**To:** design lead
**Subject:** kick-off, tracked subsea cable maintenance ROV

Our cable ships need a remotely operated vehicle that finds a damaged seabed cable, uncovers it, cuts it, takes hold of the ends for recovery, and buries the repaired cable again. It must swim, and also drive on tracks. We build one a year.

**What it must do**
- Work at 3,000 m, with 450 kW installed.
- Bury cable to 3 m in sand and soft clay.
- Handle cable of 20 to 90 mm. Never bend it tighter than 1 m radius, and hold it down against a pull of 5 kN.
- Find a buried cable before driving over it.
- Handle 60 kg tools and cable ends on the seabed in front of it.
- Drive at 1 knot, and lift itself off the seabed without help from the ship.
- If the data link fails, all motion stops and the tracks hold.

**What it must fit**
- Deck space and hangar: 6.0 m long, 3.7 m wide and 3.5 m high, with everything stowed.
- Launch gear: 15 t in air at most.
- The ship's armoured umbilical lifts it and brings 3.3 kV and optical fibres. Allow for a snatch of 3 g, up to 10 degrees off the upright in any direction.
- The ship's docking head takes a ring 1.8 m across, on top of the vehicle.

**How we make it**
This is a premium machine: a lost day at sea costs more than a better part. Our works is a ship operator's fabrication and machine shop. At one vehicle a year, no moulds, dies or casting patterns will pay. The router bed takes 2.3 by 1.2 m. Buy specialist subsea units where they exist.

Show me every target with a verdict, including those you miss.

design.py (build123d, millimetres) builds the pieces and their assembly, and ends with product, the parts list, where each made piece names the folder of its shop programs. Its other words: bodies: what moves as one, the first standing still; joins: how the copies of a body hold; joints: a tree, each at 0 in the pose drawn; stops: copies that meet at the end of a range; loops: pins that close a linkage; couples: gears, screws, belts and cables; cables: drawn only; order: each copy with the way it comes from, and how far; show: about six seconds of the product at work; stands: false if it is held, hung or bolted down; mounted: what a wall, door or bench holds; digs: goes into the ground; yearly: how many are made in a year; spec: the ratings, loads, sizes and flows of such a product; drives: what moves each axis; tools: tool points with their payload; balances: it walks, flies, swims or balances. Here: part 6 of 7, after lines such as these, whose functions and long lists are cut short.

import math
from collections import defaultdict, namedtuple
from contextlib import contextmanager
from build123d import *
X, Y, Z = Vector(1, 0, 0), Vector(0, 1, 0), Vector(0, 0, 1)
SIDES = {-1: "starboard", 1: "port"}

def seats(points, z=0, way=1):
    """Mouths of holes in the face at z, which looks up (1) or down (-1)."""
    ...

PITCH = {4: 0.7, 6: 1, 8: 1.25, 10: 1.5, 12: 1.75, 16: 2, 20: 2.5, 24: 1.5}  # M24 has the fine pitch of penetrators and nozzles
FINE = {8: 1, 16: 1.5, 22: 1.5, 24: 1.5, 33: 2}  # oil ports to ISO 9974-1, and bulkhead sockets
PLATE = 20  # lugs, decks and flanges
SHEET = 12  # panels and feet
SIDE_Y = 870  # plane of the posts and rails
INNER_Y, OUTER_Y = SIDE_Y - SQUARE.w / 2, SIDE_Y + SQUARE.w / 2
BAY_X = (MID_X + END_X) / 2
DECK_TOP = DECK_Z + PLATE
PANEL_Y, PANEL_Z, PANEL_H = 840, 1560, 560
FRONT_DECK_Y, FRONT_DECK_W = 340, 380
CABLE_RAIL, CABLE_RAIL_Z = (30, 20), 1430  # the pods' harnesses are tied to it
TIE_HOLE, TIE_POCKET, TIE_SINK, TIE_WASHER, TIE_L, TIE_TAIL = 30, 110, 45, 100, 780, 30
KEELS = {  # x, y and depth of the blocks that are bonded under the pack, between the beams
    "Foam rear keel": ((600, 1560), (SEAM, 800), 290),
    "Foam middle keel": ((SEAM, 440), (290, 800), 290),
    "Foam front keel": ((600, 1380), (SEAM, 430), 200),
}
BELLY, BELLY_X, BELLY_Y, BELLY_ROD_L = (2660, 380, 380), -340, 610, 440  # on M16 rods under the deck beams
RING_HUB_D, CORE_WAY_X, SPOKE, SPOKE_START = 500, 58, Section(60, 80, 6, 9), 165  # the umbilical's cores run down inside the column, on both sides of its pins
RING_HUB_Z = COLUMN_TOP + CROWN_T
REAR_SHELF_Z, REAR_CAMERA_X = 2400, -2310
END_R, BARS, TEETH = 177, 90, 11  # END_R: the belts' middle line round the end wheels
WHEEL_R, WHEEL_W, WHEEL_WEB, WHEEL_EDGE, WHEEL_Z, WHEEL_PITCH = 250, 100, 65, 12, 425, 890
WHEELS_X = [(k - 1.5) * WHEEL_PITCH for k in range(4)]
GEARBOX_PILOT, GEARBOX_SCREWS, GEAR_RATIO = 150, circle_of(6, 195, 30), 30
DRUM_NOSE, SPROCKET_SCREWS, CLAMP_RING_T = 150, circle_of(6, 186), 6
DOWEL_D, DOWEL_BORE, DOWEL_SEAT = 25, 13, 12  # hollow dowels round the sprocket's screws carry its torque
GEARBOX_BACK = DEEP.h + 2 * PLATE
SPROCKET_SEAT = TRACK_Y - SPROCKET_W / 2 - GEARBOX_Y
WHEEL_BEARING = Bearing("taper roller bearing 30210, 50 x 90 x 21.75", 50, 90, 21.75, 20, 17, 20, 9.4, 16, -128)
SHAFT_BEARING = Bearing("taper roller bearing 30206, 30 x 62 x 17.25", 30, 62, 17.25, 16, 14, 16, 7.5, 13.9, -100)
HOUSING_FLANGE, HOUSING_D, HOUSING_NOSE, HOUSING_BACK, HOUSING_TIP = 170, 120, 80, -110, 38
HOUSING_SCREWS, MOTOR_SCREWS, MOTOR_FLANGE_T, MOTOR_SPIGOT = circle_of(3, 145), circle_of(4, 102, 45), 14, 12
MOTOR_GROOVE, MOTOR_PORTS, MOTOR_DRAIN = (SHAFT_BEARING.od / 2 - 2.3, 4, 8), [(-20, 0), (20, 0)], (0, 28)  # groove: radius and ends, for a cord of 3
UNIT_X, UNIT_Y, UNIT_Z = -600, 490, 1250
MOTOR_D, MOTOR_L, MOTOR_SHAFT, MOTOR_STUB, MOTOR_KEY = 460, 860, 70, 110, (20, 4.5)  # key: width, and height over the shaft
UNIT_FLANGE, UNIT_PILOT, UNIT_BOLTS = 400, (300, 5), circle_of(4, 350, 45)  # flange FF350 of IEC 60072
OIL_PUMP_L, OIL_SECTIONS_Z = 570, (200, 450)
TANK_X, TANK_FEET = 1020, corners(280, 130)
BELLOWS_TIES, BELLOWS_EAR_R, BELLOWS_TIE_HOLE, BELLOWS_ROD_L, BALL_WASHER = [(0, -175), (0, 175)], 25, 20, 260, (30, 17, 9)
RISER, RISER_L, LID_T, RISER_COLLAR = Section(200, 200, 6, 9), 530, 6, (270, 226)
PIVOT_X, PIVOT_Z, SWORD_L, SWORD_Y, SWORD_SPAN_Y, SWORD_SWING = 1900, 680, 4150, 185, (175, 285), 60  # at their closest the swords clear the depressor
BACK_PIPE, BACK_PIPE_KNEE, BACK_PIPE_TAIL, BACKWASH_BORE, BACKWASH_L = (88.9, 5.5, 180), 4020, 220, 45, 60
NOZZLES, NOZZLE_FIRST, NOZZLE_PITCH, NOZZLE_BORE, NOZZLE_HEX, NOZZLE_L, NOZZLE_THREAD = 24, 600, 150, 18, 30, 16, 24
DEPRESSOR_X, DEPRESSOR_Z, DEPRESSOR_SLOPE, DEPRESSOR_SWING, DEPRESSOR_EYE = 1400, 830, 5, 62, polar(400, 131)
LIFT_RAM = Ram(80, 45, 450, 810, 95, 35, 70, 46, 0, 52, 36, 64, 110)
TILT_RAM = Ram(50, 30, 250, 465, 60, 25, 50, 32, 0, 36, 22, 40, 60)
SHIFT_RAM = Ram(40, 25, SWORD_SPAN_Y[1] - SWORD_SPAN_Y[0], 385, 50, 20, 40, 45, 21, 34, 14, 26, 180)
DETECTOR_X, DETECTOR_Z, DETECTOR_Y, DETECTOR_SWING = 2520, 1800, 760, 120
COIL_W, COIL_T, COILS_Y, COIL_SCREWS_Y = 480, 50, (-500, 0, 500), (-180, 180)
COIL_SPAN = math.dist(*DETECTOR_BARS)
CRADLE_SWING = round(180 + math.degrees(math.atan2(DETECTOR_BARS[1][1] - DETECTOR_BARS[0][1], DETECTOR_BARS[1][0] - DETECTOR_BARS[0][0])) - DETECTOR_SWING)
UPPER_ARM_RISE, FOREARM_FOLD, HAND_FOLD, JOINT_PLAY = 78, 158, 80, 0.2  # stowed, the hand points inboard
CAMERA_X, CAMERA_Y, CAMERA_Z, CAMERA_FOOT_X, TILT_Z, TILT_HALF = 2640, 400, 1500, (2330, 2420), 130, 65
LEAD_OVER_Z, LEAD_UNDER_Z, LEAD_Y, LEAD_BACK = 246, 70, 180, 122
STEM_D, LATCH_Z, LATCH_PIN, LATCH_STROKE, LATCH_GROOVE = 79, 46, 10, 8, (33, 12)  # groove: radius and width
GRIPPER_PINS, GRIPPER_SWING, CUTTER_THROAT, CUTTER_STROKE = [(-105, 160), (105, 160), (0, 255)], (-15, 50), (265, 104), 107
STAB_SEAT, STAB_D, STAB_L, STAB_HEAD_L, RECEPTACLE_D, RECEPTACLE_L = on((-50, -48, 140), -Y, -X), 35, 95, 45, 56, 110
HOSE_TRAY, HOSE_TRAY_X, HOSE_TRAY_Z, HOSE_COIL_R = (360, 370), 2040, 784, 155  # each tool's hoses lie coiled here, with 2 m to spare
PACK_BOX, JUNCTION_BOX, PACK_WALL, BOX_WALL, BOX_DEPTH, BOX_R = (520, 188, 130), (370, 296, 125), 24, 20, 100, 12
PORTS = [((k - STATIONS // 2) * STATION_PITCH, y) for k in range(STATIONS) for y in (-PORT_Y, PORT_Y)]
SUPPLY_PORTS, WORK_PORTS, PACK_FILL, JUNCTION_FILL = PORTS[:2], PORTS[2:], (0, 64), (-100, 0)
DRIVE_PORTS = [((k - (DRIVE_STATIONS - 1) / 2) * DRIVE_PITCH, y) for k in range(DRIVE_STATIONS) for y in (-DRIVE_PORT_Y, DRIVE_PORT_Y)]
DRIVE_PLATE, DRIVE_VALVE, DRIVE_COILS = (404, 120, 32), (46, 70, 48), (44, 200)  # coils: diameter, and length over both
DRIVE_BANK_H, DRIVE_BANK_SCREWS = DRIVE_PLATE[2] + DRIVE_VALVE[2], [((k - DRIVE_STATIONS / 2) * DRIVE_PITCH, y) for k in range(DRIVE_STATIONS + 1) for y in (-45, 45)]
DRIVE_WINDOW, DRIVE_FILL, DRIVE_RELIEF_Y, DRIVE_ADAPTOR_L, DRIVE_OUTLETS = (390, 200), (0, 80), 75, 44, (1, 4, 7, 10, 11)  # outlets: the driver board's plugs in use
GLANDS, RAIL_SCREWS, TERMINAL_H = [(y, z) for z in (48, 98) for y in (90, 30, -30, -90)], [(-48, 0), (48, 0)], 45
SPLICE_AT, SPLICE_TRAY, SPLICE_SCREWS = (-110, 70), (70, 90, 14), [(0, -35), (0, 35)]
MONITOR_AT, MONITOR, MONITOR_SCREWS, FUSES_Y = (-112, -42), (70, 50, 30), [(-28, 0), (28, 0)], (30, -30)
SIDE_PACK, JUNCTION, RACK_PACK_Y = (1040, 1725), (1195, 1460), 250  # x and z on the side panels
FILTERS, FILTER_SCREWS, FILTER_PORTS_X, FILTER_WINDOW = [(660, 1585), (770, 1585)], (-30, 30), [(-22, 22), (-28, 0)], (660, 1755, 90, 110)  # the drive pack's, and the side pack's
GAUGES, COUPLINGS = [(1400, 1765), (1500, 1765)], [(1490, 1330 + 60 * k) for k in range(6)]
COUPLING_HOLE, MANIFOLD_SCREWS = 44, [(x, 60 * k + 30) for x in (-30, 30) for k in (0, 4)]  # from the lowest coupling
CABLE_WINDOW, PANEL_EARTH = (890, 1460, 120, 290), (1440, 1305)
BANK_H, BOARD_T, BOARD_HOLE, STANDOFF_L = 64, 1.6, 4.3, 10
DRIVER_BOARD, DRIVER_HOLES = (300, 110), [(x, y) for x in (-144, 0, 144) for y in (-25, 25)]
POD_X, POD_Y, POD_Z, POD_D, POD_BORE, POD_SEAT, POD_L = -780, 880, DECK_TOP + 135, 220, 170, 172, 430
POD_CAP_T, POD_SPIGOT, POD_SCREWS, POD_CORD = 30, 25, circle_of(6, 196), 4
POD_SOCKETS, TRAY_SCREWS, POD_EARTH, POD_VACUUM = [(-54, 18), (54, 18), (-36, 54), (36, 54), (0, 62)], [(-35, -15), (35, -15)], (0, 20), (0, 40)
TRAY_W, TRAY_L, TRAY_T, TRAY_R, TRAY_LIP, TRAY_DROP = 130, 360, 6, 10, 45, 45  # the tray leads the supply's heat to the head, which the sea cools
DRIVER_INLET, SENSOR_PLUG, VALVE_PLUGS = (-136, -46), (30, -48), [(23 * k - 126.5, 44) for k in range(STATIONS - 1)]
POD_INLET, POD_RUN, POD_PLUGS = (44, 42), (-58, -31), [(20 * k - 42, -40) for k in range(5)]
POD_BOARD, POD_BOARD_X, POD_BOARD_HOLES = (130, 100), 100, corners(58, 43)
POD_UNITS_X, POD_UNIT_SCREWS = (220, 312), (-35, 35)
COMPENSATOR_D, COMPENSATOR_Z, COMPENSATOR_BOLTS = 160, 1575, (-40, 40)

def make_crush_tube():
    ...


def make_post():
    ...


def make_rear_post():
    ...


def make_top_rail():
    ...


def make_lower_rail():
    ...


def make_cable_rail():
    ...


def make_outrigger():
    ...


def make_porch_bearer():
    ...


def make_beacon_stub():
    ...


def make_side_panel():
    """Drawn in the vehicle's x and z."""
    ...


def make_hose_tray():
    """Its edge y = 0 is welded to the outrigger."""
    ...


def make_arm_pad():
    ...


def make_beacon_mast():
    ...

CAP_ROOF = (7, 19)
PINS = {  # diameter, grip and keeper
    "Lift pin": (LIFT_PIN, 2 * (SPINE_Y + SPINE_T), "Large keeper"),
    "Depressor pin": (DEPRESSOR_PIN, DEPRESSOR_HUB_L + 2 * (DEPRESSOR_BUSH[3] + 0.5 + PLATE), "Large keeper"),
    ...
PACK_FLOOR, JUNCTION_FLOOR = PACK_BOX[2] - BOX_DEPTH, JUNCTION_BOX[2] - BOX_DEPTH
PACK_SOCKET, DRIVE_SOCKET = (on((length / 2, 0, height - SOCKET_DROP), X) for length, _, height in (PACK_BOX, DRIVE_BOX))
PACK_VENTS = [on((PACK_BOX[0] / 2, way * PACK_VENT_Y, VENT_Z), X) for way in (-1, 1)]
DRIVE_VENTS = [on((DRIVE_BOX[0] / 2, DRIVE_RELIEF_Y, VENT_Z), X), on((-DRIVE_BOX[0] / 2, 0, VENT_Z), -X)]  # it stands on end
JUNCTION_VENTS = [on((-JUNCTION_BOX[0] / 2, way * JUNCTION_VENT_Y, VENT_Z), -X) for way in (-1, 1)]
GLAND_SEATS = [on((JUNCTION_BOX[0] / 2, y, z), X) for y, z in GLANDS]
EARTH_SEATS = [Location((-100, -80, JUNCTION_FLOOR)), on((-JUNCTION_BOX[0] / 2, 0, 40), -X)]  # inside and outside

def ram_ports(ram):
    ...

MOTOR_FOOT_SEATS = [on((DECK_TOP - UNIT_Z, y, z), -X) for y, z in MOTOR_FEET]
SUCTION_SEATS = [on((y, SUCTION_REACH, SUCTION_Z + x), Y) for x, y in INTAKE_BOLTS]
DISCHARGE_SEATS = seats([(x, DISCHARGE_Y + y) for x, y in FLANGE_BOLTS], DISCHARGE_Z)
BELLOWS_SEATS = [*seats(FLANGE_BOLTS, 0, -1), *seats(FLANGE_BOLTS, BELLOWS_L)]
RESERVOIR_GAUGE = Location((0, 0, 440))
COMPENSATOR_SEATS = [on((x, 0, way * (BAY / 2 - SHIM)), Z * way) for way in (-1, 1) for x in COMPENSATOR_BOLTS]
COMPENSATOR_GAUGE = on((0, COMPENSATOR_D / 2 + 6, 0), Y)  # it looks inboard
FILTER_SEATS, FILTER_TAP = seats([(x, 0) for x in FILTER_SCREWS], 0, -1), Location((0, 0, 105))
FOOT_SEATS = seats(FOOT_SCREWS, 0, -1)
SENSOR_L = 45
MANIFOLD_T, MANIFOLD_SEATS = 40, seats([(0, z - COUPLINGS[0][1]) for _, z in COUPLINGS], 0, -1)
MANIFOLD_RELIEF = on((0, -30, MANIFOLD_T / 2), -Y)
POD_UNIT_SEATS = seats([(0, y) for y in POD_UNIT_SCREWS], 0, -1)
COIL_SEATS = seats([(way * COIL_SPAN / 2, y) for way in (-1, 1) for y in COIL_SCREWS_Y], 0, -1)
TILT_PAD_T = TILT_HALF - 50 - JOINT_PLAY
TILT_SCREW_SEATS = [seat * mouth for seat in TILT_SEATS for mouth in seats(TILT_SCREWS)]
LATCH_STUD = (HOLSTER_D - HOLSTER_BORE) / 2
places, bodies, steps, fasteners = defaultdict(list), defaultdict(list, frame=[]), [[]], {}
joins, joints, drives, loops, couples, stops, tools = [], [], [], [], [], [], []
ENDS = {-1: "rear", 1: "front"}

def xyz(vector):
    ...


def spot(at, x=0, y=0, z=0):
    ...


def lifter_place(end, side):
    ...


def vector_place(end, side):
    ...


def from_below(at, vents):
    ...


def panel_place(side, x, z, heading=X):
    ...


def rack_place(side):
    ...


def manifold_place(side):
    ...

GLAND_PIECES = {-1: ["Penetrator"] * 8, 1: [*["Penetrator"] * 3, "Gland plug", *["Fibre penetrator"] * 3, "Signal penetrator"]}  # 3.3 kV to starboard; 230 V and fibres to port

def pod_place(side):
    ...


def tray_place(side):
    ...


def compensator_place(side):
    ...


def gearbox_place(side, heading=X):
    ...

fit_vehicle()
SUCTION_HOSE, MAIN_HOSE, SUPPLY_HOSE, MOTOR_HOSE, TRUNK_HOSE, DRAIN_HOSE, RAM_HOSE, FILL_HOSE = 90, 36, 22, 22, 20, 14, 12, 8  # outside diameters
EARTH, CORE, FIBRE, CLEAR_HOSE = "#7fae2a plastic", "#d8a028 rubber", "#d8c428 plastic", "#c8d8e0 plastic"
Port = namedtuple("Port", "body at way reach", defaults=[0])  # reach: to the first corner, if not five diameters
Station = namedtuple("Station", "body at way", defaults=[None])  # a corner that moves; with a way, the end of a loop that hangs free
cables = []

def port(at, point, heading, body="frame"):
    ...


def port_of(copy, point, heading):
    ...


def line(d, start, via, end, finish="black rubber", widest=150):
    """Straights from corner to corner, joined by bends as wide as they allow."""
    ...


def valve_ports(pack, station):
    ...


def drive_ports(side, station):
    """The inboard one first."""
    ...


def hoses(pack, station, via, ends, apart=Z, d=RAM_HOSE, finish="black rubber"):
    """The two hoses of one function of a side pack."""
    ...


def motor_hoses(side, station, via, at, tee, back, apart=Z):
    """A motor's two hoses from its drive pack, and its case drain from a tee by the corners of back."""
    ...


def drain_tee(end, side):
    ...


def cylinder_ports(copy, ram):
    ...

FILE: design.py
def glands(side):
    """The row next to the panel and the outer row, each from the top; their cables turn in through the panel's window."""
    ends = [port(panel_place(side, *JUNCTION, -X) * seat, (0, 0, 40), (0, 0, 1)) for seat in GLAND_SEATS]
    return [sorted((end._replace(reach=reach) for end in row), key=lambda end: -end.at.Z) for row, reach in ((ends[:4], 68), (ends[4:], 112))]


def through_panel(gland):
    return [(gland.at.X - gland.reach, math.copysign(700, gland.at.Y), gland.at.Z)]


def pod_sockets(side):
    return [port(pod_place(side), (x * side, y, POD_CAP_T + 45), (0, 0, 1)) for x, y in POD_SOCKETS]


def lay_power():
    (feeds, tails), (mains, fibres) = glands(-1), glands(1)
    power, optics = (Port("frame", Vector(way * CORE_WAY_X, 0, RING_HUB_Z + PLATE), -Z, RING_HUB_Z + PLATE - 1480) for way in (1, -1))
    breakout = Port("frame", Vector(520, -400, 1630), X)  # moulded: here the core parts into its four circuits
    line(36, power, [], breakout._replace(way=-X, reach=130), CORE, widest=190)
    for k, gland in enumerate(tails):
        line(20, breakout, [(800 + 20 * k, -480, gland.at.Z + 20 * k), *through_panel(gland)], gland)
    for k, (side, gland) in enumerate(zip((1, 0, -1), feeds)):
        z, box = 1590 - 24 * k, port(Pos(UNIT_X, side * UNIT_Y, UNIT_Z), (-200, 0, MOTOR_D / 2 + 55), (1, 0, 0))
        line(20, gland, [*through_panel(gland), (560, -500 - 30 * k, z), (200, side * UNIT_Y - 60, z), (-450, side * UNIT_Y, z)], box)
    for side, gland in ((-1, feeds[3]), (1, mains[0])):
        lid = port(Pos(TANK_X, FRONT_DECK_Y, DECK_TOP), (-130, side * 100, 420), (0, 0, 1))
        line(14, gland, [*through_panel(gland), *([(930, -600, 1560), (890, -100, 1560)] if side < 0 else [])], lid)
    line(12, optics, [(250, 180, 1500), (700, 560, 1590), *through_panel(fibres[0])], fibres[0], FIBRE)
    for side, branch, fibre in zip(SIDES, mains[1:], fibres[1:]):
        sockets = pod_sockets(side)
        line(12, branch, [*through_panel(branch), (620, 680, 1600), (250, side * 770, 1660), (-645, side * 760, 1640), (-645, side * 765, 1330)], sockets[0])
        line(8, fibre, [*through_panel(fibre), (620, 650, 1570), (230, side * 745, 1640), (-620, side * 740, 1620), (-665, side * 765, 1400), (-665, side * POD_Y, 1300)], sockets[4], FIBRE)


def lay_oil():
    tank, pump = Pos(TANK_X, -FRONT_DECK_Y, DECK_TOP), Pos(UNIT_X, 0, UNIT_Z)

    def home(x, y=0):
        return port(tank, (x, y, 400), (0, 0, 1))

    outlet, suction = port(tank, (-360, 0, 220), (-1, 0, 0)), port(pump, (OIL_PUMP_L, 0, 0), (1, 0, 0))
    line(SUCTION_HOSE, outlet._replace(reach=130), [], suction._replace(reach=130))
    line(MOTOR_HOSE, port(pump, (OIL_PUMP_L - 20, 0, 115), (0, 0, 1)), [(420, -200, 1480)], home(-270))  # the pump's case drain
    for s, section in zip(SIDES, OIL_SECTIONS_Z):
        main, branch = (port(pump, (section + dx, s * 22, 175), (0, 0, 1)) for dx in (-35, 35))
        (main_in, main_out), (branch_in, branch_out) = ([port(Pos(x, s * (PANEL_Y + SHEET), z), (dx, s * 55, 35), (0, 0, 1)) for dx in ways] for (x, z), ways in zip(FILTERS, FILTER_PORTS_X))
        drain, feed = drive_ports(s, 0)
        line(MAIN_HOSE, main, [(100, s * 350, 1610), (main_in.at.X, s * 400, 1620), (main_in.at.X, s * 660, 1770)], main_in._replace(reach=150), widest=130)
        line(MAIN_HOSE, main_out._replace(reach=170), [(main_out.at.X, s * 675, 1790), (main_out.at.X, s * 675, 1560), (400, s * 690, 1560), (150, s * 690, 1655), (-1620, s * 690, 1655), (-1720, s * 480, 1330)], feed, widest=130)
        line(MAIN_HOSE, drain._replace(reach=230), [(-1640, s * 420, 1400), (-1520, s * 640, 1655), (560, s * 640, 1655), (home(-170 + 50 * s).at.X, home(0).at.Y, 1700)], home(-170 + 50 * s))
        feed, drain = valve_ports(panel_place(s, *SIDE_PACK), 0)
        up, over = ([(end.at.X, s * y, 1865) for y in (907, inboard)] for end, inboard in ((branch_in, 620), (branch_out, 560)))
        line(SUPPLY_HOSE, branch, [(150, s * 300, 1570), (branch_in.at.X, s * 480, 1600), *up[::-1]], branch_in, widest=90)
        line(SUPPLY_HOSE, branch_out, [*over, (feed.at.X, s * 560, feed.at.Z)], feed, widest=90)
        line(SUPPLY_HOSE, drain, [(*tuple(home(120 + 20 * s).at)[:2], drain.at.Z)], home(120 + 20 * s))
        line(TRUNK_HOSE, drain_tee(1, s)._replace(way=Y * -s), [(*tuple(home(230, 15 * s).at)[:2], 1600)], home(230, 15 * s))
        line(TRUNK_HOSE, drain_tee(-1, s)._replace(way=X), [(-1500, s * 580, 1660), (600, s * 580, 1660)], home(-60, 15 * s))

def lay_compensation(side):
    """The two circuits share no oil."""
    s = side
    ways = sorted((port(manifold_place(side), (0, seat.position.Y, MANIFOLD_T), (0, 0, 1)) for seat in MANIFOLD_SEATS), key=lambda end: end.at.Z)
    aft, across = [(1400, s * 720, 1540), (600, s * 720, 1630)], [(1400, s * 690, 1520), (1130, s * 500, 1520), (1130, -s * 500, 1520)]

    def fill(at, point):
        return port(at, (*point, -34), (0, 0, -1))

    runs = [(3, [*aft, (-600, s * 720, 1610)], port(Pos(-BAY_X, s * SIDE_Y, COMPENSATOR_Z), (350, -s * COMPENSATOR_D / 2, 0), (0, -s, 0)))]
    if s < 0:
        runs.append((0, [(1400, -700, 1450), (1170, -500, 1490), (1170, 200, 1490)], port(Pos(TANK_X, FRONT_DECK_Y, DECK_TOP), (150, 0, 420), (0, 0, 1))))
        for k, via, each in ((1, [], -1), (5, across, 1)):
            runs.append((k, via, fill(panel_place(each, *JUNCTION, -X), JUNCTION_FILL)))
        for k, y in ((2, -UNIT_Y), (4, 0), (4, UNIT_Y)):
            runs.append((k, [*aft, (-900, -700, 1610 + 5 * k), (-1200, y - 100, 1600)], port(Pos(UNIT_X, y, UNIT_Z), (-600, 0, MOTOR_D / 2 - 12), (0, 0, 1))))
    else:
        runs += [(5, [], fill(panel_place(1, *SIDE_PACK), PACK_FILL)), (0, [*across[:2], (1110, -500, 1540), (1040, -650, 1789)], fill(panel_place(-1, *SIDE_PACK), PACK_FILL))]
        for k, each in ((4, 1), (2, -1)):
            runs.append((k, [*aft, (-1700, 740, 1610), (-1900, each * RACK_PACK_Y + 170, 1430)], fill(rack_place(each), DRIVE_FILL)))
    for k, via, end in runs:
        line(FILL_HOSE, ways[k], via, end, CLEAR_HOSE)
    pressure, compensation = (port(panel_place(side, *centre), (0, 0, -SHEET), (0, 0, -1)) for centre in GAUGES)
    x, z = FILTERS[1]  # each side's gauge reads one section of the pump
    line(6, pressure, [(1380, s * 800, 1865), (900, s * 800, 1865), (860, s * 907, 1865), (x, s * 940, 1865)], port(Pos(x, s * (PANEL_Y + SHEET), z), (0, s * 88, 35), (0, 0, 1)))
    line(6, compensation, [], Port("frame", ways[-1].at + Vector(0, s * MANIFOLD_T / 2, 30), Z))


def lay_functions(side):
    s, n = side, 1 + (side > 0)
    pack = panel_place(side, *SIDE_PACK)
    behind, front_tee, rear_tee = Pos(0, 0, HOUSING_BACK), drain_tee(1, side), drain_tee(-1, side)
    motor_hoses(s, 5, [(-1650, s * 205, 1660), (1330, s * 205, 1660), (1480, s * 640, 1740), (1750, s * 740, 1740), (1750, s * 1100, 1760)], lifter_place(1, s) * behind, front_tee,
                [(1740, s * 740, 1690), (1740, s * 1100, 1720)], Y * s)
    motor_hoses(s, 4, [(-1650, s * 260, 1660), (1290, s * 260, 1660), (1450, s * 640, 1670), (1850, s * 750, 1650), (2130, s * 800, 1560)], vector_place(1, s) * behind, front_tee,
                [(1850, s * 740, 1610), (2110, s * 810, 1500)], Y * s)
    hoses(pack, 10, [(1300, s * 700, 1640), (1760, s * 750, 1500), (1900, s * 790, 1050)], [port_of(f"Arm base-{n}", (-67, y, 40), (-1, 0, 0)) for y in (-20, 20)], Y)
    middle, z = OUTER_Y + HOSE_TRAY[1] / 2, HOSE_TRAY_Z + SHEET + 16  # the coil is held by ties that an arm's pull breaks
    coil = [(HOSE_TRAY_X + x * HOSE_COIL_R, s * (middle + y * HOSE_COIL_R), z + 8 * k) for k, (x, y) in enumerate(((1, -1), (1, 1), (-1, 1), (-1, -1)) * 2)]
    if s < 0:
        tail, ends = [(2260, -1300, z + 50)], [port_of("Hot stab-1", (0, y, RECEPTACLE_L + STAB_HEAD_L), (0, 0, 1))._replace(reach=120) for y in (-14, 14)]
    else:
        tail, ends = [], [port_of("Cable cutter-1", (-95, y, 200), (-1, 0, 0)) for y in (-21, 21)]
    hoses(pack, 9, [(1280, s * 670, 1610), (1740, s * 700, 1420), (1740, s * 950, 1020), (1740, s * 950, z), *coil, (2120, s * 950, z + 64), *tail], ends, finish="#a03028 rubber")
    hoses(pack, 5, [(1010, s * 690, 1600), (1700, s * 680, 1380), (1700, s * 960, 1020), (1700, s * 960, 760), (2200, s * 960, 755)],
          [port_of(f"Latch body-{n}", (0, y, 45), (0, 0, 1)) for y in (-7, 7)], Y, FILL_HOSE)
    hoses(pack, 8, [(1250, s * 620, 1660), (1680, s * 520, 1560)], cylinder_ports(f"Lift ram barrel-{n + 1}", LIFT_RAM))
    hoses(pack, 7, [(1230, s * 640, 1580), (1750, s * 740, 1300), (2050, s * 740, 1150), (2050, s * 740, 740)], cylinder_ports(f"Shift ram barrel-{n}", SHIFT_RAM), Y)
    if s < 0:
        hoses(pack, 6, [(1060, s * 450, 1700), (1150, s * 40, 1640)], cylinder_ports("Lift ram barrel-1", LIFT_RAM))
    else:
        hoses(pack, 6, [(1060, s * 450, 1700), (1500, s * 200, 1620), (1850, s * 140, 1570)], cylinder_ports("Tilt ram barrel-1", TILT_RAM))
    hoses(pack, 2, [(780, s * 745, 1650), (300, s * 790, 1600), (130, s * 935, 1560)], [port_of(f"Water valve-{n}", (255, s * 125, z), (0, s, 0)) for z in (30, 70)])
    motor_hoses(s, 3, [(-1850, s * 800, 1760), (-1760, s * 1100, 1790)], lifter_place(-1, s) * behind, rear_tee, [(-1830, s * 800, 1710), (-1750, s * 1100, 1740)])
    motor_hoses(s, 2, [(-1780, s * 740, 1680), (-1720, s * 1050, 1700), (-1430, s * 1380, 1640)], vector_place(-1, s) * behind, rear_tee, [(-1770, s * 740, 1630), (-1720, s * 1050, 1655), (-1440, s * 1370, 1595)])
    motor_hoses(s, 1, [(-1960, s * 640, 1200), (-1970, s * 600, 700)], gearbox_place(s) * Pos(0, 0, -GEARBOX_BACK), rear_tee, [(-1910, s * 640, 1150), (-1925, s * 600, 700)], X)
    back = gearbox_place(s) * Pos(0, 0, -GEARBOX_BACK)
    line(FILL_HOSE, port(back, (-43, 0, -130), (-1, 0, 0)), [spot(back, -83, 0, -80)], port(back, (-68, 0, 0), (0, 0, -1)))  # releases the brake


def splices(side):
    """Where a pod's two harnesses part into their leads."""
    return Port("frame", Vector(2000, side * 740, 1850), X), Port("frame", Vector(-1750, side * 600, 1850), -X)


def lay_head(splice, k, name, via, low, high):
    """The three leads of a camera head part after via: the actuator's goes by low and lies on the shelf, those of camera and lamp go by high."""
    at, pan, tilt = places["Pan base"][k - 1], f"{name} camera pan", f"{name} camera tilt"
    line(8, splice, [*via, *low], port(at, (-50, 0, 12), (-1, 0, 0)))
    for copy, point, y in ((f"Camera-{k}", (-80, 0, 45), -LEAD_Y), (f"Spot lamp-{k}", (-45, 0, 48), LEAD_Y)):
        loop = [(pan, (0, 0, LEAD_OVER_Z)), (pan, (0, y, LEAD_OVER_Z)), (tilt, (0, y, LEAD_UNDER_Z)), (tilt, (-LEAD_BACK, y, TILT_Z))]
        end = port_of(copy, point, (-1, 0, 0))._replace(reach=LEAD_BACK + point[0])
        line(8, splice, [*via, *high, *(Station(body, spot(at, *corner)) for body, corner in loop)], end, widest=45)


def lay_signals(side):
    s, n, (_, valves, aft, ahead, _) = side, 1 + (side > 0), pod_sockets(side)
    side_plug, rear_plug = (port(seat, (0, 0, 45), (0, 0, 1)) for seat in (panel_place(s, *SIDE_PACK) * PACK_SOCKET, rack_place(s) * DRIVE_SOCKET))
    fork = Port("frame", Vector(-630, s * 980, 1720), Z)  # the switched harness parts here for both valve packs
    line(12, valves, [(-640, s * 980, 1330)], fork._replace(way=-Z))
    line(10, fork, [(-400, s * 940, 1868), (1440, s * 945, 1868)], side_plug)
    line(10, fork, [(-800, s * 940, 1868), (-1730, s * 940, 1868), (-1950, s * 420, 1850), (-2203, s * 400, 1850)], rear_plug)
    sensors = [(f"Lift ram barrel-{n + 1}", LIFT_RAM, [(1700, s * 520, 1620)]), (f"Shift ram barrel-{n}", SHIFT_RAM, [(1780, s * 720, 1400), (2075, s * 715, 1150), (2075, s * 715, 740)]),
               ("Lift ram barrel-1", LIFT_RAM, [(1420, s * 500, 1740), (1400, s * 40, 1720)]) if s < 0 else ("Tilt ram barrel-1", TILT_RAM, [(1780, s * 160, 1620)])]
    for copy, ram, via in sensors:
        line(6, side_plug, [(1420, s * 930, 1865), (1420, s * 700, 1865), *via], port_of(copy, (ram_ports(ram)[0] + 40, 0, ram.tube / 2), (0, 0, 1)))
    line(6, rear_plug, [(-2200, s * 410, 1800), (-1980, s * 420, 1800), (-1915, s * 640, 1150), (-1935, s * 620, 700)], port(gearbox_place(s), (0, -MOTOR_DRAIN[1], -GEARBOX_BACK - 165), (0, 0, -1)))
    front, rear = splices(side)
    line(12, ahead, [(-655, s * 995, 1330), (-650, s * 995, 1780), (-400, s * 945, 1845), (380, s * 945, 1845), (700, s * 960, 1868), (1000, s * 900, 1868), (1200, s * 740, 1860)], front._replace(way=-X))
    tied = CABLE_RAIL_Z - CABLE_RAIL[0] / 2 - 7
    line(12, aft, [(-670, s * 830, 1300), (-700, s * SIDE_Y, tied), (-1210, s * SIDE_Y, tied), (-1310, s * 975, tied), (-1310, s * 975, 1680), (-1360, s * 760, 1680), (-1620, s * 700, 1685)], rear._replace(way=X))
    for splice, lamp, via in ((rear, 2 * n - 1, []), (front, 2 * n, [(2070, s * 600, 1820)])):
        line(8, splice, via, port_of(f"Floodlamp-{lamp}", (-45, 0, -85), (-1, 0, 0)))
    line(8, front, [(2080, s * 760, 1700), (2030, s * 790, 1150)], port_of(f"Arm base-{n}", (-70, 0, 52), (-1, 0, 0)))
    line(8, front, [(2120, s * 600, 1800), (2200, s * 340, 1500), (2400, s * 300, 1000) if s < 0 else (2340, s * 300, 630)],
         port_of("Sonar-1", (-55, 0, 60), (-1, 0, 0)) if s < 0 else port_of("Altimeter-1", (30, 0, 60), (1, 0, 0)))
    line(8, front, [(2070, s * 740, 1740), (1830, s * 730, 1600), (1720, s * 400, 1500)], port_of("Gyro-1" if s < 0 else "Depth sensor-1", (0, 0, 240 if s < 0 else 180), (0, 0, 1)))
    lay_head(front, n + 1, SIDES[s], [(2150, s * 680, 1800), (2270, s * 430, 1800)], [(2400, s * 430, 1512)], [(2440, s * CAMERA_Y, 1900), (CAMERA_X, s * CAMERA_Y, 1900)])
    if s < 0:
        lay_head(rear, 1, "rear", [(-2190, -640, 1840), (-2190, -640, 2430)], [(-2150, 0, 2424)], [(-2190, -640, 2700), (-2270, -570, 2880), (REAR_CAMERA_X, 0, 2880)])
    # The detector's leads hang in a bight under its tube, which slackens as it swings out
    bight = [Station("frame", Vector(DETECTOR_X - 150, s * 690, DETECTOR_Z - 50), X.rotate(Axis.Y, 30)), Station("detector", Vector(DETECTOR_X + 75, s * 690, DETECTOR_Z), Z)]
    girder = [(2150, s * 690, 1850), *bight, *(Station("detector", Vector(x, s * y, z)) for x, y, z in ((2600, 720, 2130), (2600, 795, 2250), (2770, 795, 2520), (2790, 795, 2760)))]
    loop = [*(Station("detector", Vector(x, s * 795, z)) for x, z in ((2690, 2900), (2760, 3070), (2900, 3070))), Station("detector", Vector(2900, s * 850, 3070), Y * s),
            Station("detector coils", Vector(2775, s * 850, 3005), Y * -s), Station("detector coils", Vector(2775, s * 660, 3005))]
    for k in (1, 2) if s < 0 else (3,):
        line(8, front, [*girder, *loop], port_of(f"Search coil-{k}", (COIL_SPAN / 2, 0, COIL_T), (0, 0, 1)))
    if s > 0:
        line(8, front, girder, port_of("Cradle actuator-1", (0, 50, 60), (0, 1, 0)))


def lay_watch(side):
    """The sensors that watch the oil, the water and the insulation."""
    s, (front, rear) = side, splices(side)

    def tip(seat):
        return port(seat, (0, 0, SENSOR_L), (0, 0, 1))

    boxes = (panel_place(s, *SIDE_PACK), PACK_VENTS), (panel_place(s, *JUNCTION, -X), JUNCTION_VENTS), (rack_place(s), DRIVE_VENTS)
    side_probe, junction_probe, drive_probe = (tip(from_below(*box)[0]) for box in boxes)
    over = [(1445, s * 935, 1868), (1445, s * 750, 1868)]
    line(6, side_probe, [(1445, s * 935, 1700), *over], front._replace(way=-X))
    line(6, junction_probe, [(1445, s * 935, 1430), *over], front._replace(way=-X))
    line(6, drive_probe._replace(reach=50), [(-2000, s * 400, 1106), (-2000, s * 440, 1800), (-1880, s * 600, 1850)], rear)
    line(6, tip(compensator_place(s) * COMPENSATOR_GAUGE), [(-1200, s * 725, 1575), (-1400, s * 770, 1670), (-1620, s * 720, 1680)], rear._replace(way=X))
    line(6, tip(panel_place(s, *FILTERS[0]) * FILTER_TAP), [(700, s * 1010, 1800), (760, s * 965, 1868), (1000, s * 905, 1868), (1200, s * 750, 1860)], front._replace(way=-X))
    if s < 0:
        line(6, tip(Pos(TANK_X, -FRONT_DECK_Y, DECK_TOP) * RESERVOIR_GAUGE), [(1100, -480, 1560), (1420, -600, 1800), (1500, -730, 1850)], front._replace(way=-X))
    else:
        monitor = glands(s)[1][-1]
        line(6, monitor, [*through_panel(monitor), (1300, 640, 1480), (1500, 730, 1850)], front._replace(way=-X))


def lead(at, d, start, heading, via, end, facing, finish="#c0281e plastic", reach=0):
    """A lead inside a box, in the box's own coordinates."""
    line(d, port(at, start, heading), [spot(at, *point) for point in via], port(at, end, facing)._replace(reach=reach), finish, widest=max(18, 5 * d))


def wire_pack(at, socket, bank_height, coils):
    """coils: for each plug in use, where its lead ends on its valve."""
    top, (x, y), pins = PACK_FLOOR + bank_height + STANDOFF_L + BOARD_T, DRIVER_INLET, spot(socket, z=-16)
    lead(at, 3, (x + 7.5, y - 4.5, top + 4), -Y, [(160, y - 19.5, top + 4)], pins, -X)
    lead(at, 2, (SENSOR_PLUG[0] + 7.5, SENSOR_PLUG[1], top + 7), Z, [(160, SENSOR_PLUG[1], top + 17)], pins, -X, "#2858b0 plastic")
    for plug, coil in coils.items():
        lead(at, 2, (*VALVE_PLUGS[plug], top + 7), Z, [(*coil[:2], top + 17)], coil, Z, "black plastic")


def wire_packs(side):
    wire_pack(panel_place(side, *SIDE_PACK), PACK_SOCKET, BANK_H, {plug: (x, 58, PACK_FLOOR + 56) for plug, (x, _) in enumerate(PORTS[2::2])})
    crown = PACK_FLOOR + DRIVE_BANK_H - (DRIVE_VALVE[2] - DRIVE_COILS[0]) / 2
    wire_pack(rack_place(side), DRIVE_SOCKET, DRIVE_BANK_H, {plug: (x, 80, crown) for plug, (x, _) in zip(DRIVE_OUTLETS, DRIVE_PORTS[2::2])})


def wire_junction_box(side):
    at = panel_place(side, *JUNCTION, -X)
    inner, outer, frame = (port(seat, (0, 0, 24), (0, 0, 1)) for seat in (*(at * seat for seat in EARTH_SEATS), panel_place(side, *PANEL_EARTH)))
    line(6, inner, [], port(at, (-48, -20, JUNCTION_FLOOR + 6), (0, 0, 1))._replace(reach=48), EARTH)
    line(6, outer, [], frame, EARTH)
    top = JUNCTION_FLOOR + TERMINAL_H
    for piece, (y, z) in zip(GLAND_PIECES[side], GLANDS):
        start = (JUNCTION_BOX[0] / 2 - 18, y, z)
        if piece == "Fibre penetrator":
            end = (SPLICE_AT[0], SPLICE_AT[1] + y / 6, JUNCTION_FLOOR + SPLICE_TRAY[2])
            lead(at, 3, start, -X, [(0, y, z), (*end[:2], z)], end, Z, FIBRE)
        elif piece == "Penetrator":
            lead(at, 8, start, -X, [], *(((40, y, z), X) if z < top else ((-20, y, top), Z)), reach=z - top if z > top else 0)
        elif piece == "Signal penetrator":
            (mx, my), face = MONITOR_AT, JUNCTION_FLOOR + MONITOR[2]
            lead(at, 3, start, -X, [(mx + 50, y, z), (mx - 12, my - 14, z)], (mx - 12, my - 14, face), Z, "#2858b0 plastic")
            for dy, pole, colour in ((0, 70, "#7a4a28 plastic"), (14, 90, "#2858b0 plastic")):
                lead(at, 2, (mx + 12, my + dy, face), Z, [(mx + 12, my + dy, 88), (-55, pole, 88)], (-25, pole, top), Z, colour, reach=18)
            line(2, port(at, (mx + 12, my - 14, face), (0, 0, 1))._replace(reach=14), [], inner._replace(reach=20), EARTH)


def wire_pod(side):
    at, top, (supply, multiplexer) = tray_place(side), TRAY_T + STANDOFF_L + BOARD_T, POD_UNITS_X
    sockets = [(16 - POD_CAP_T - POD_SPIGOT, -x * side, TRAY_DROP + y) for x, y in POD_SOCKETS]
    mains, valves, aft, ahead, fibre = sockets
    plugs = [(POD_BOARD_X + x + 2, y, top + 11) for x, y in POD_PLUGS]
    lead(at, 4, mains, X, [(20, *mains[1:])], (supply - 42, side * 30, 60), -X, "#7a4a28 plastic")
    lead(at, 2, mains, X, [(20, *mains[1:]), (60, mains[1] / 2, mains[2])], (24, -POD_EARTH[0], TRAY_DROP + POD_EARTH[1]), X, EARTH)
    lead(at, 4, (supply - 20, 55, 25), Y, [], (POD_BOARD_X + POD_INLET[0] - 2.5, POD_INLET[1] + 5, top + 5), Y)
    for k, socket in ((0, valves), (1, aft), (1, ahead), (2, aft), (2, ahead), (3, aft), (3, ahead)):
        lead(at, 2 if k else 3, socket, X, [(20, *socket[1:]), (*plugs[k][:2], 60 + 5 * k)], plugs[k], Z)
    feeds = [(plugs[4], Z, (*plugs[4][:2], 85)), ((POD_BOARD_X + POD_RUN[0], POD_RUN[1], top + 7), Z, (POD_BOARD_X + POD_RUN[0], POD_RUN[1], 90))]
    for k, (start, heading, corner) in enumerate(feeds + [(socket, X, (20, *socket[1:])) for socket in sockets[1:]]):
        y = 12 * k - 30
        lead(at, 2, start, heading, [corner, (supply - 45, y, 90), (multiplexer, y, 90)], (multiplexer, y, TRAY_T + 55), Z, FIBRE if start is fibre else "#2858b0 plastic")


lay_power()
lay_oil()
for each in SIDES:
    wire_junction_box(each)
    wire_pod(each)
    wire_packs(each)
    lay_functions(each)
    lay_compensation(each)
    lay_signals(each)
    lay_watch(each)

# What each piece is made of

ALUMINIUM, BENDABLE, STAINLESS, SYNTACTIC = "aluminium 6061-T6", "aluminium 6061-T4", "stainless steel 316", "syntactic foam 450 kg/m3, 40 MPa"
MADE = {  # material and finish
    (ALUMINIUM, "#8f9392 paint"): [
        "Post", "Rear post", "Crush tube", "Ram beam", "Ram strut", "Strut foot", "Hinge stub", "Cable rail",
        "Top rail", "Lower rail", "Outrigger", "Deck beam", "Top beam", "Lift beam", "Lift beam end", "Lift deck", "Spine plate", "Rack foot", "Rack post", "Bumper", "Porch bearer", "Beacon stub",
        "Motor deck", "Front deck", "Side panel", "Rack panel", "Porch", "Holster", "Hose tray", "Arm pad", "Lift ram lug", "Tilt ram lug", "Depressor bracket", "Camera bracket", "Camera shelf",
        "Thruster knee", "Thruster shelf", "Thruster bracket", "Rear shelf", "Guard foot", "Beacon mast", "Hoop base", "Beacon hoop",
        "Track beam", "Track pad", "Axle sleeve", "Drive plate", "Drive cheek", "Tension lug", "Depressor hub", "Depressor lever", "Tilt lever",
        "Hinge plate", "Detector tube", "Detector flange"],
    (ALUMINIUM, "aluminium"): ["Bearing spacer", "Tie washer"],
    (BENDABLE, "#8f9392 paint"): ["Rear guard", "Track guard", "Track guard mirrored", "Depressor blade"],
    (BENDABLE, "#e4e4e0 paint"): ["Front guard"],
    (ALUMINIUM, "#e4e4e0 paint"): ["Stanchion", "Guard plate", "Ring hub", "Ring spoke", "Docking ring", "Ring lip"],
    (ALUMINIUM, "#b4bcc8 paint"): ["Intake flange", "Intake box", "Intake lid", "Intake riser", "Riser collar", "Intake screen"],
    (ALUMINIUM, "#55524c anodised aluminium"): ["Crossbar", "Valve housing", "Drive housing", "Drive lid", "Hub cap"],
    (ALUMINIUM, "#92929a anodised aluminium"): ["Junction box", "Junction lid", "Cover frame"],
    (ALUMINIUM, "black anodised aluminium"): ["Spider", "Thruster housing", "Pod tube", "Pod cap", "Pod head"],
    ("aluminium 5052-H32", "aluminium"): ["Pod tray"],
    ("aluminium 5052-H32", "#55524c anodised aluminium"): ["Backing plate"],
    (STAINLESS, "stainless steel"): [
        "Foam insert", "Lift column", "Column flange", "Stub axle", "Wheel hub", "Sprocket ring", "Sprocket dowel", "Cradle pin", "Small keeper", "Keeper", "Large keeper", *PINS, "Thruster shaft",
        "Pipe flange", "Bellows flange", "Spool", "Delivery pipe", "Swivel flange", "Swivel box", "Swivel vane", "Swivel inlet", "Swivel plate", "Swivel nose", "Swivel pad", "Lever hub", "Inner lever", "Outer lever",
        "Shift lug", "Guide bar", "Guide sleeve", "Sword header", "Header vane", "Header front", "Header back", "Trunnion", "Sword arm", "Sword pipe", "Sword tip", "Back pipe", "Pipe saddle",
        "Nozzle boss", "Nozzle", "Backwash nozzle", "Idler sleeve", "Idler fork", "Fork block"],
    (SYNTACTIC, "#b8262e paint"): [
        f"Foam {block}{hand}" for block in ("core", "side", "corner", "beacon side", "horn", "nose") for hand in ("", " mirrored")],
    (SYNTACTIC, "#1c1e20 paint"): list(KEELS),
    (SYNTACTIC, "#8f9392 paint"): ["Foam belly"],
    ("HDPE", "#d2bc5e plastic"): ["Duct"],
    ("HDPE", "black plastic"): ["Road wheel"],
    ("HDPE", "grey plastic"): ["Idler"],
    ("acetal (POM)", "black plastic"): ["Sprocket", "Pod clamp", "Beacon clamp"],
    ("acetal (POM)", "white plastic"): ["Swivel bush", "Lever bush", "Guide bush", "Hinge bush", "Detector bar"],
    ("acetal (POM)", "grey plastic"): ["Starboard shoe", "Port shoe", "Depressor liner"],
    ("phenolic laminate", "black plastic"): ["Detector side", "Swivel shim", "Strut shim", "Fork shim", "Hinge shim", "Compensator shim"],
    ("acrylic", "clear"): ["Valve cover"],
    ("rubber NBR", "black rubber"): ["Flange gasket", "Junction gasket"],
    ("FR4", "green plastic"): ["Driver board", "Pod board"],
}


def tapped(mouths, thread, depth, pitches=PITCH):
    return [{"male": False, "d": thread, "pitch": pitches[thread], "from": xyz(mouth.position), "to": xyz(spot(mouth, z=-depth))} for mouth in mouths]


def stud(thread, length, pitches=PITCH):
    return [{"male": True, "d": thread, "pitch": pitches[thread], "from": [0, 0, 0], "to": [0, 0, -length]}]


def unit(name, finish, material, threads=(), **grams):
    """A bought unit; each keyword is one of its parts with its mass in grams, and threads belong to the parts in turn."""
    parts = {part.replace("_", " ").capitalize(): {"bought": name, "finish": finish, "material": material, "grams": mass} for part, mass in grams.items()}
    for part, own in zip(parts.values(), threads):
        if own:
            part["threads"] = own
    return parts


HARD, RUBBER = "bearing steel 100Cr6", "rubber NBR"
BOUGHT = {
    **unit("oil-filled subsea induction motor 3.3 kV 150 kW, 1780 rpm, with shaft seal and winding sensors", "#2a2c2e paint", STAINLESS, [tapped(MOTOR_FOOT_SEATS, 20, 40) + tapped(seats(UNIT_BOLTS), 16, 35)], motor_stator=470000, motor_rotor=230000),
    **unit("jet water pump 700 m3/h, 6 bar, 140 kW, DN200/DN150", "#4a4c4e paint", STAINLESS, [tapped(SUCTION_SEATS, 12, 25) + tapped(DISCHARGE_SEATS, 16, 30)], jet_pump_casing=235000, jet_pump_impeller=38000),
    **unit("tandem variable piston pump 140 + 140 cm3, 250 bar, with power control", "#2a2c2e paint", "ductile iron", oil_pump_case=110000, oil_pump_rotor=55000),
    **unit("subsea axial piston motor 45 cm3, 250 bar, with case drain, shuttle valve and speed sensor", "#2a2c2e paint", STAINLESS, piston_motor_case=5200, piston_motor_rotor=2300),
    **unit("planetary wheel gearbox 30:1, 4500 N m, with face seals and spring-applied multi-disc brake", "#2a2c2e paint", "alloy steel 42CrMo4",
           [tapped(seats(GEARBOX_SCREWS, 0, -1), 12, 25) + tapped(seats(MOTOR_SCREWS, -GEARBOX_BACK, -1), 8, 20), tapped(seats(SPROCKET_SCREWS, SPROCKET_SEAT - DOWEL_SEAT), 12, 24)],
           gearbox_spindle=32000, gearbox_drum=25000, gearbox_sun=2300),
    **unit("Kaplan propeller 350, four blades, bore 25 with keyway", "#3a3c40 paint", "aluminium A356", propeller=2700),
    **unit("subsea hydraulic cylinder 80/45 x 450, 180 bar, bronze-bushed eyes, position sensor", "stainless steel", STAINLESS, lift_ram_barrel=19000, lift_ram_rod=11500),
    **unit("subsea hydraulic cylinder 50/30 x 250, 180 bar, bronze-bushed eyes, position sensor", "stainless steel", STAINLESS, tilt_ram_barrel=4200, tilt_ram_rod=2900),
    **unit("subsea hydraulic cylinder 40/25 x 110, 180 bar, flange mount, fork end, position sensor", "stainless steel", STAINLESS, shift_ram_barrel=2800, shift_ram_rod=1600),
    **unit("seven-function manipulator with hydraulic rotary actuators, 210 bar, reach 1650", "#8e9698 paint", ALUMINIUM,
           arm_base=9000, arm_turret=12000, upper_arm=18500, forearm=15000, wrist_link=3500, rotator=4800, palm=3600, finger=700),
    **unit("subsea pan and tilt actuator 24 V 24 W, 40 N m", "black anodised aluminium", ALUMINIUM, [tapped(FOOT_SEATS, 8, 18), None, tapped(TILT_SCREW_SEATS, 6, TILT_PAD_T)], pan_base=1800, pan_head=3200, tilt_shaft=900),
    **unit("subsea colour camera 24 V 6 W, with mounting flange", "black anodised aluminium", ALUMINIUM, camera=1400),
    **unit("subsea LED spot lamp 24 V 20 W, with mounting flange", "black anodised aluminium", ALUMINIUM, spot_lamp=900),
    **unit("subsea LED floodlamp 24 V 40 W", "black anodised aluminium", ALUMINIUM, [tapped([Location()], 20, 30)], floodlamp=1500),
    **unit("scanning sonar head 24 V 12 W", "black anodised aluminium", ALUMINIUM, [tapped(FOOT_SEATS, 8, 18)], sonar=3000),
    **unit("acoustic altimeter 24 V 2 W", "black anodised aluminium", ALUMINIUM, [tapped(FOOT_SEATS, 8, 18)], altimeter=1100),
    **unit("subsea fibre-optic gyro 24 V 15 W", "black anodised aluminium", ALUMINIUM, [tapped(FOOT_SEATS, 8, 18)], gyro=12000),
    **unit("quartz depth sensor 24 V 1 W", "stainless steel", STAINLESS, [tapped(FOOT_SEATS, 8, 18)], depth_sensor=2400),
    **unit("acoustic positioning beacon with its own battery", "#b9b4ae paint", ALUMINIUM, beacon=4500),
    **unit("pulse-induction search coil 24 V 12 W", "#1f4f9e plastic", "PVC", [tapped(COIL_SEATS, 10, 25)], search_coil=12000),
    **unit("subsea rotary actuator 24 V 80 W, 200 N m, with worm and resolver", "black anodised aluminium", ALUMINIUM, [tapped(FOOT_SEATS, 8, 18)], cradle_actuator=4500, cradle_shaft=1500),
    **unit("cable cutter for cable to 100, with hydraulic cylinder of 56 bore, intensifier and hardened blade", "#c9c23a paint", STAINLESS, cable_cutter=16000, cutter_blade=1000),
    **unit("cable gripper for cable of 17 to 100, with hydraulic actuator and over-centre lock", "#c9c23a paint", STAINLESS, [tapped([STAB_SEAT], 24, 20)], cable_gripper=20500, gripper_jaw=3500),
    **unit("dual-port hot stab 35 with receptacle M24 x 1.5, 250 bar, both halves self-sealing, its detent lets go at 300 N", "stainless steel", STAINLESS, [stud(24, 16)], stab_receptacle=1450, hot_stab=1650),
    **unit("hydraulic locking cylinder M16 x 1.5, pin 10, stroke 8, spring-applied", "stainless steel", STAINLESS, [stud(16, LATCH_STUD, FINE)], latch_body=240, latch_pin=45),
    **unit("rubber expansion joint DN150 PN6, 150 long, with tapped stainless flanges", "black rubber", STAINLESS, [tapped(BELLOWS_SEATS, 16, PLATE)], bellows=11500),
    **unit("wafer butterfly valve DN150 with hydraulic actuator", "#1c35a8 paint", "ductile iron", water_valve=42000),
    **unit("compensated oil reservoir 60 l", "#b9bab4 paint", ALUMINIUM, [tapped(seats(TANK_FEET, 0, -1), 16, 30) + tapped([RESERVOIR_GAUGE], 16, 20, FINE)], reservoir=88000),
    **unit("oil-filled subsea transformer 3.3 kV to 230 V, 10 kVA, with fuses on both sides", "#4a4c4e paint", STAINLESS, [tapped(seats(TANK_FEET, 0, -1), 16, 30)], transformer=210000),
    **unit("spring-loaded oil compensator 13 l", "aluminium", ALUMINIUM, [tapped(COMPENSATOR_SEATS, 20, 32) + tapped([COMPENSATOR_GAUGE], 16, 20, FINE)], compensator=27000),
    **unit("pressure filter 250 bar, 250 l/min, 10 micron", "stainless steel", STAINLESS, [tapped(FILTER_SEATS, 10, 18) + tapped([FILTER_TAP], 16, 20, FINE)], oil_filter=9500),
    **unit("subsea pressure and temperature transducer M16 x 1.5 with seal ring, 400 bar, 24 V, RS-485", "stainless steel", STAINLESS, [stud(16, 16, FINE)], oil_transducer=140),
    **unit("subsea stroke sensor M16 x 1.5 with seal ring, for an oil compensator's piston, 24 V, RS-485", "stainless steel", STAINLESS, [stud(16, 16, FINE)], level_sensor=180),
    **unit("subsea water ingress probe M16 x 1.5 with seal ring, 24 V, RS-485", "stainless steel", STAINLESS, [stud(16, 16, FINE)], water_probe=130),
    **unit("subsea pressure gauge 88, 400 bar", "stainless steel", STAINLESS, [stud(12, SHEET)], gauge=700),
    **unit("subsea pressure gauge 88, 1.6 bar", "stainless steel", STAINLESS, [stud(12, SHEET)], low_gauge=700),
    **unit("relief valve M16 x 1.5 with seal ring, opens at 1 bar", "stainless steel", STAINLESS, [stud(16, 16, FINE)], relief_valve=110),
    **unit("oil fill quick coupling M16 x 1.5 with seal ring", "stainless steel", STAINLESS, [stud(16, 16, FINE)], fill_coupling=220),
    **unit("oil manifold, six ways", "aluminium", ALUMINIUM, [tapped([*MANIFOLD_SEATS, MANIFOLD_RELIEF], 16, 20, FINE) + tapped(seats(MANIFOLD_SCREWS, 0, -1), 8, 16)], fill_manifold=2900),
    **unit("hose adaptor M16 x 1.5 to 37 degree flare, DN10, with seal ring", "stainless steel", STAINLESS, [stud(16, 16, FINE)], hose_adaptor=75),
    **unit("hose adaptor M24 x 1.5 to 37 degree flare, DN16, with seal ring", "stainless steel", STAINLESS, [stud(24, 16)], supply_adaptor=150),
    **unit("hose adaptor M22 x 1.5 to 37 degree flare, DN12, with seal ring", "stainless steel", STAINLESS, [stud(22, 14, FINE)], motor_adaptor=125),
    **unit("hose adaptor M33 x 2 to 37 degree flare, DN25, with seal ring", "stainless steel", STAINLESS, [stud(33, 18, FINE)], main_adaptor=300),
    **unit("port plug M16 x 1.5 with seal ring, 400 bar", "stainless steel", STAINLESS, [stud(16, 16, FINE)], port_plug=36),
    **unit("port plug M24 x 1.5 with seal ring", "stainless steel", STAINLESS, [stud(24, 16, FINE)], gland_plug=75),
    **unit("port plug M8 x 1 with seal ring", "stainless steel", STAINLESS, [stud(8, 10, FINE)], bleed_plug=7),
    **unit("screw-in diaphragm compensator M16 x 1.5, 30 cm3, spring-loaded, with seal ring", "black anodised aluminium", ALUMINIUM, [stud(16, CAP_ROOF[1] - CAP_ROOF[0], FINE)], hub_compensator=95),
    **unit("earth stud M8 with lug and nut", "stainless steel", STAINLESS, [stud(8, 10)], earth_stud=20),
    **unit("subsea bulkhead socket M16 x 1.5 with O-ring, 12 ways, 600 V 20 A", "black rubber", "titanium grade 2", [stud(16, 16, FINE)], bulkhead_socket=75),
    **unit("subsea optical bulkhead socket M16 x 1.5 with O-ring, two single-mode fibres, 400 bar", "stainless steel", "titanium grade 2", [stud(16, 16, FINE)], fibre_socket=70),
    **unit("subsea optical penetrator M24 x 1.5 with O-ring, six single-mode fibres", "stainless steel", STAINLESS, [stud(24, 18)], fibre_penetrator=200),
    **unit("fibre splice tray, twelve splices, for use in oil", "grey plastic", "PA6", splice_tray=70),
    **unit("subsea cable penetrator M24 x 1.5 with O-ring, 3.3 kV 100 A", "stainless steel", STAINLESS, [stud(24, 18)], penetrator=260),
    **unit("subsea signal penetrator M24 x 1.5 with O-ring, four ways", "stainless steel", STAINLESS, [stud(24, 18)], signal_penetrator=200),
    **unit("bank of twelve proportional valves NG3, 15 l/min, 24 V 0.25 A, 250 bar, with reducing, relief and check valves and O-rings at its ports", "#b8b89c paint", "steel C45", [tapped(seats(DRIVER_HOLES, BANK_H), 4, 8)], valve_bank=15000),
    **unit("bank of five proportional valves NG6, 80 l/min, 24 V 1 A, 250 bar, with relief and check valves and O-rings at its ports", "#b8b89c paint", "steel C45",
           [tapped(seats(DRIVER_HOLES, DRIVE_BANK_H), 4, 8)], drive_bank=23000),
    **unit("terminal rail, twelve ways, 3.3 kV 100 A", "grey plastic", "PA6", terminal_rail=1900),
    **unit("terminal rail 230 V 63 A with two two-pole holders and pressure-tolerant fuses of 6 A", "grey plastic", "PA6", fuse_rail=1300),
    **unit("insulation monitor for an unearthed 230 V supply, potted, with RS-485", "black plastic", "PA6", insulation_monitor=130),
    **unit("power supply 230 V to 24 V, 480 W, with input fuse and thermal cut-out", "aluminium", ALUMINIUM, [tapped(POD_UNIT_SEATS, 4, 8)], pod_supply=1100),
    **unit("fibre multiplexer 24 V 15 W for video, Ethernet and RS-485", "aluminium", ALUMINIUM, [tapped(POD_UNIT_SEATS, 4, 8)], multiplexer=600),
    **unit("umbilical armour termination, working load 20 t, breaking load 80 t", "stainless steel", STAINLESS, termination=52000),
    **unit("hexagon standoff M4 x 10, male and female", "brass", "brass C360", [stud(4, 6) + tapped([Pos(0, 0, STANDOFF_L)], 4, 8)], standoff=3),
    **unit("zinc anode 300 x 70 x 30", "zinc", "zinc", anode=4200),
    **unit("zinc disc anode 60 x 20", "zinc", "zinc", pod_anode=380),
    **unit("endless corded rubber belt 85 x 10, punched", "black rubber", "rubber NR", track_belt=9300),
    **unit("solid rubber fender 56 x 65, joined to a ring", "black rubber", "rubber CR", ring_buffer=22000),
    **unit(WHEEL_BEARING.name, "ground steel", HARD, wheel_bearing_outer_ring=178, wheel_bearing_inner_ring=362),

    **unit(SHAFT_BEARING.name, "ground steel", HARD, shaft_bearing_outer_ring=76, shaft_bearing_inner_ring=154),
    **unit("rotary shaft seal 60 x 80 x 8, type AS, nbr", "black rubber", RUBBER, wheel_seal=39),
    **unit("mechanical face seal EN 12756 size 30, silicon carbide on silicon carbide, nbr bellows, 12 bar, either way round", "stainless steel", STAINLESS, shaft_seal=95, seal_seat=22),
    **unit("rod seal, U-cup 170 x 190 x 15, nbr", "black rubber", RUBBER, swivel_seal=85),
    **unit("rod wiper 170 x 179 x 6, nbr", "black rubber", RUBBER, swivel_wiper=13),
    **unit("parallel key DIN6885 A 8 x 7 x 40, steel C45", "steel", "steel C45", key=17),
    **unit("parallel key DIN6885 A 8 x 7 x 70, stainless", "stainless steel", STAINLESS, propeller_key=30),
    **unit("shim ring 30 x 42 x 1, steel, DIN 988", "steel", "steel DC01", axle_shim=5),
    **unit("shim ring 50 x 62 x 1, steel, DIN 988", "steel", "steel DC01", shaft_shim=8),
    **unit("pair of wedge lock washers M10", "stainless steel", STAINLESS, small_lock_washer=2),
    **unit("pair of wedge lock washers M16", "stainless steel", STAINLESS, lock_washer=6),
    **unit("spherical washer with its seat, DIN 6319, for M16", "stainless steel", STAINLESS, spherical_washer=32),
    **unit("flanged plain bush 50 x 55 x 50, flange 63, plastic", "grey plastic", "acetal (POM)", depressor_bush=31),
    "Tie rod": {"bought": f"ROD M20x{TIE_L}", "material": STAINLESS, "finish": "stainless steel"},
    "Bellows rod": {"bought": f"ROD M16x{BELLOWS_ROD_L}", "material": STAINLESS, "finish": "stainless steel"},
    "Belly rod": {"bought": f"ROD M16x{BELLY_ROD_L}", "material": STAINLESS, "finish": "stainless steel"},
    "Cap O-ring": {"bought": "ORING 85x3"},
    "Motor O-ring": {"bought": "ORING 57x3"},
    "Pod O-ring": {"bought": "ORING 165x4"},
    "Cover O-ring": {"bought": "O-ring 390 x 3, nbr", "finish": "black rubber", "material": RUBBER, "grams": 11},
    "Drive O-ring": {"bought": "O-ring 400 x 3, nbr", "finish": "black rubber", "material": RUBBER, "grams": 11},
}

PIECES = {name: {"folder": name.lower().replace(" ", "_"), "material": material, "finish": finish} for (material, finish), names in MADE.items() for name in names}
PIECES["Nozzle"]["threads"] = stud(24, NOZZLE_THREAD)
PIECES["Nozzle boss"]["threads"] = tapped([Location()], 24, NOZZLE_THREAD)


def both(turns):
    return {f"{SIDES[side]} {name}": value for side in SIDES for name, value in turns.items()}


def thrusters(kind, angle):
    return {f"{ENDS[end]} {SIDES[side]} {kind} thruster": angle for end in ENDS for side in SIDES}


def arms(inward, shoulder, elbow, pitch, outward):
    """Both arms alike, one the mirror image of the other."""
    turns = {f"{SIDES[side]} {name}": side * angle for side in SIDES for name, angle in (("azimuth", -inward), ("wrist yaw", outward))}
    return turns | both({"shoulder": shoulder, "elbow": elbow, "wrist pitch": pitch})


def driving(angle):
    return both({"track": angle, "idler": angle, **{f"wheel {k + 1}": round(angle * END_R / WHEEL_R) for k in range(len(WHEELS_X))}})


SHOW = [
    {"move": {"oil pump": 720, **thrusters("vertical", 720), **thrusters("horizontal", 720), **both({"camera pan": 35, "camera tilt": 30}), "rear camera pan": 60, "rear camera tilt": 30}, "seconds": 1, "steady": True},
    {"move": {**arms(0, -65, 123, 0, HAND_FOLD), **both({"jaw": 45, "tool latch": LATCH_STROKE}), "gripper jaw": GRIPPER_SWING[1], "cutter blade": CUTTER_STROKE}, "seconds": 1},
    {"move": {**arms(42, -88, 123, -45, HAND_FOLD), **both({"wrist roll": 90, "jaw": 10, "tool latch": 0}), "gripper jaw": 0, "cutter blade": 0}, "seconds": 0.8},
    {"move": {**arms(0, -65, 123, 0, HAND_FOLD), **both({"wrist roll": 0, "jaw": 0})}, "seconds": 0.6},
    {"move": {**arms(0, 0, 0, 0, 0), **both({"camera pan": 0})}, "seconds": 0.8},
    {"move": {"detector": DETECTOR_SWING, "detector coils": CRADLE_SWING, **both({"sword": 60})}, "seconds": 1},
    {"move": {"sword lift": SWORD_SWING, "depressor": DEPRESSOR_SWING, **both({"jet pump": 1440}), **driving(360)}, "seconds": 2, "steady": True},
]


def jet_water(side):
    """From the intake's riser to the sword's last cutting nozzle, and to its backwash nozzle."""
    riser, backwash = (places[piece][side > 0] for piece in ("Intake riser", "Backwash nozzle"))
    outlets = [(spot(places["Nozzle"][NOZZLES * (1 + (side > 0)) - 1], z=NOZZLE_L / 2), NOZZLE_BORE), (spot(backwash, z=BACKWASH_L - 5), BACKWASH_BORE)]
    return [{"of": "water", "bar": 6, "in": xyz(spot(riser, z=RISER_L - 20)), "out": xyz(point), "bore": bore - 2} for point, bore in outlets]


WORKING = ("sword lift", "depressor", "detector", *both({"track": 0}))


def copies(name, piece):
    return [place * piece for place in places[name]]


product = {
    "name": "Tracked cable maintenance ROV",
    "yearly": 1,
    "pieces": PIECES | BOUGHT | fasteners,
    "bodies": dict(bodies),
    "joins": joins,
    "joints": joints,
    "stops": stops,
    "loops": loops,
    "couples": couples,
    "drives": drives,
    "tools": tools,
    "cables": cables,
    "order": steps[0],
    "show": SHOW,
    "stands": False,
    "balances": True,  # it swims
    "mounted": ["Termination-1"],
    "digs": [copy for name in ("starboard sword", "port sword", "depressor") for copy in bodies[name]],
    "spec": {
        "size": [5345, 3330, 3100],
        "grams": 13_000_000,
        "volts": 3300,
        "watts": 450_000,
        "flows": [flow for side in SIDES for flow in jet_water(side)],
        "loads": [{"joint": each["joint"], "newton_metres": each["rated"]} for each in drives if each["joint"] in WORKING],
    },
}

if __name__ == "__main__":
    assembly = Compound(children=[
        *copies("Top rail", make_top_rail()),  # Top rail
        *copies("Crush tube", make_crush_tube()),  # Crush tube
        *copies("Rear post", make_rear_post()),  # Rear post
        *copies("Post", make_post()),  # Post
        *copies("Lower rail", make_lower_rail()),  # Lower rail
        *copies("Cable rail", make_cable_rail()),  # Cable rail
        *copies("Outrigger", make_outrigger()),  # Outrigger
        *copies("Porch bearer", make_porch_bearer()),  # Porch bearer
        *copies("Arm pad", make_arm_pad()),  # Arm pad
        *copies("Hose tray", make_hose_tray()),  # Hose tray
        *copies("Side panel", make_side_panel()),  # Side panel
        *copies("Beacon stub", make_beacon_stub()),  # Beacon stub
        *copies("Beacon mast", make_beacon_mast()),  # Beacon mast
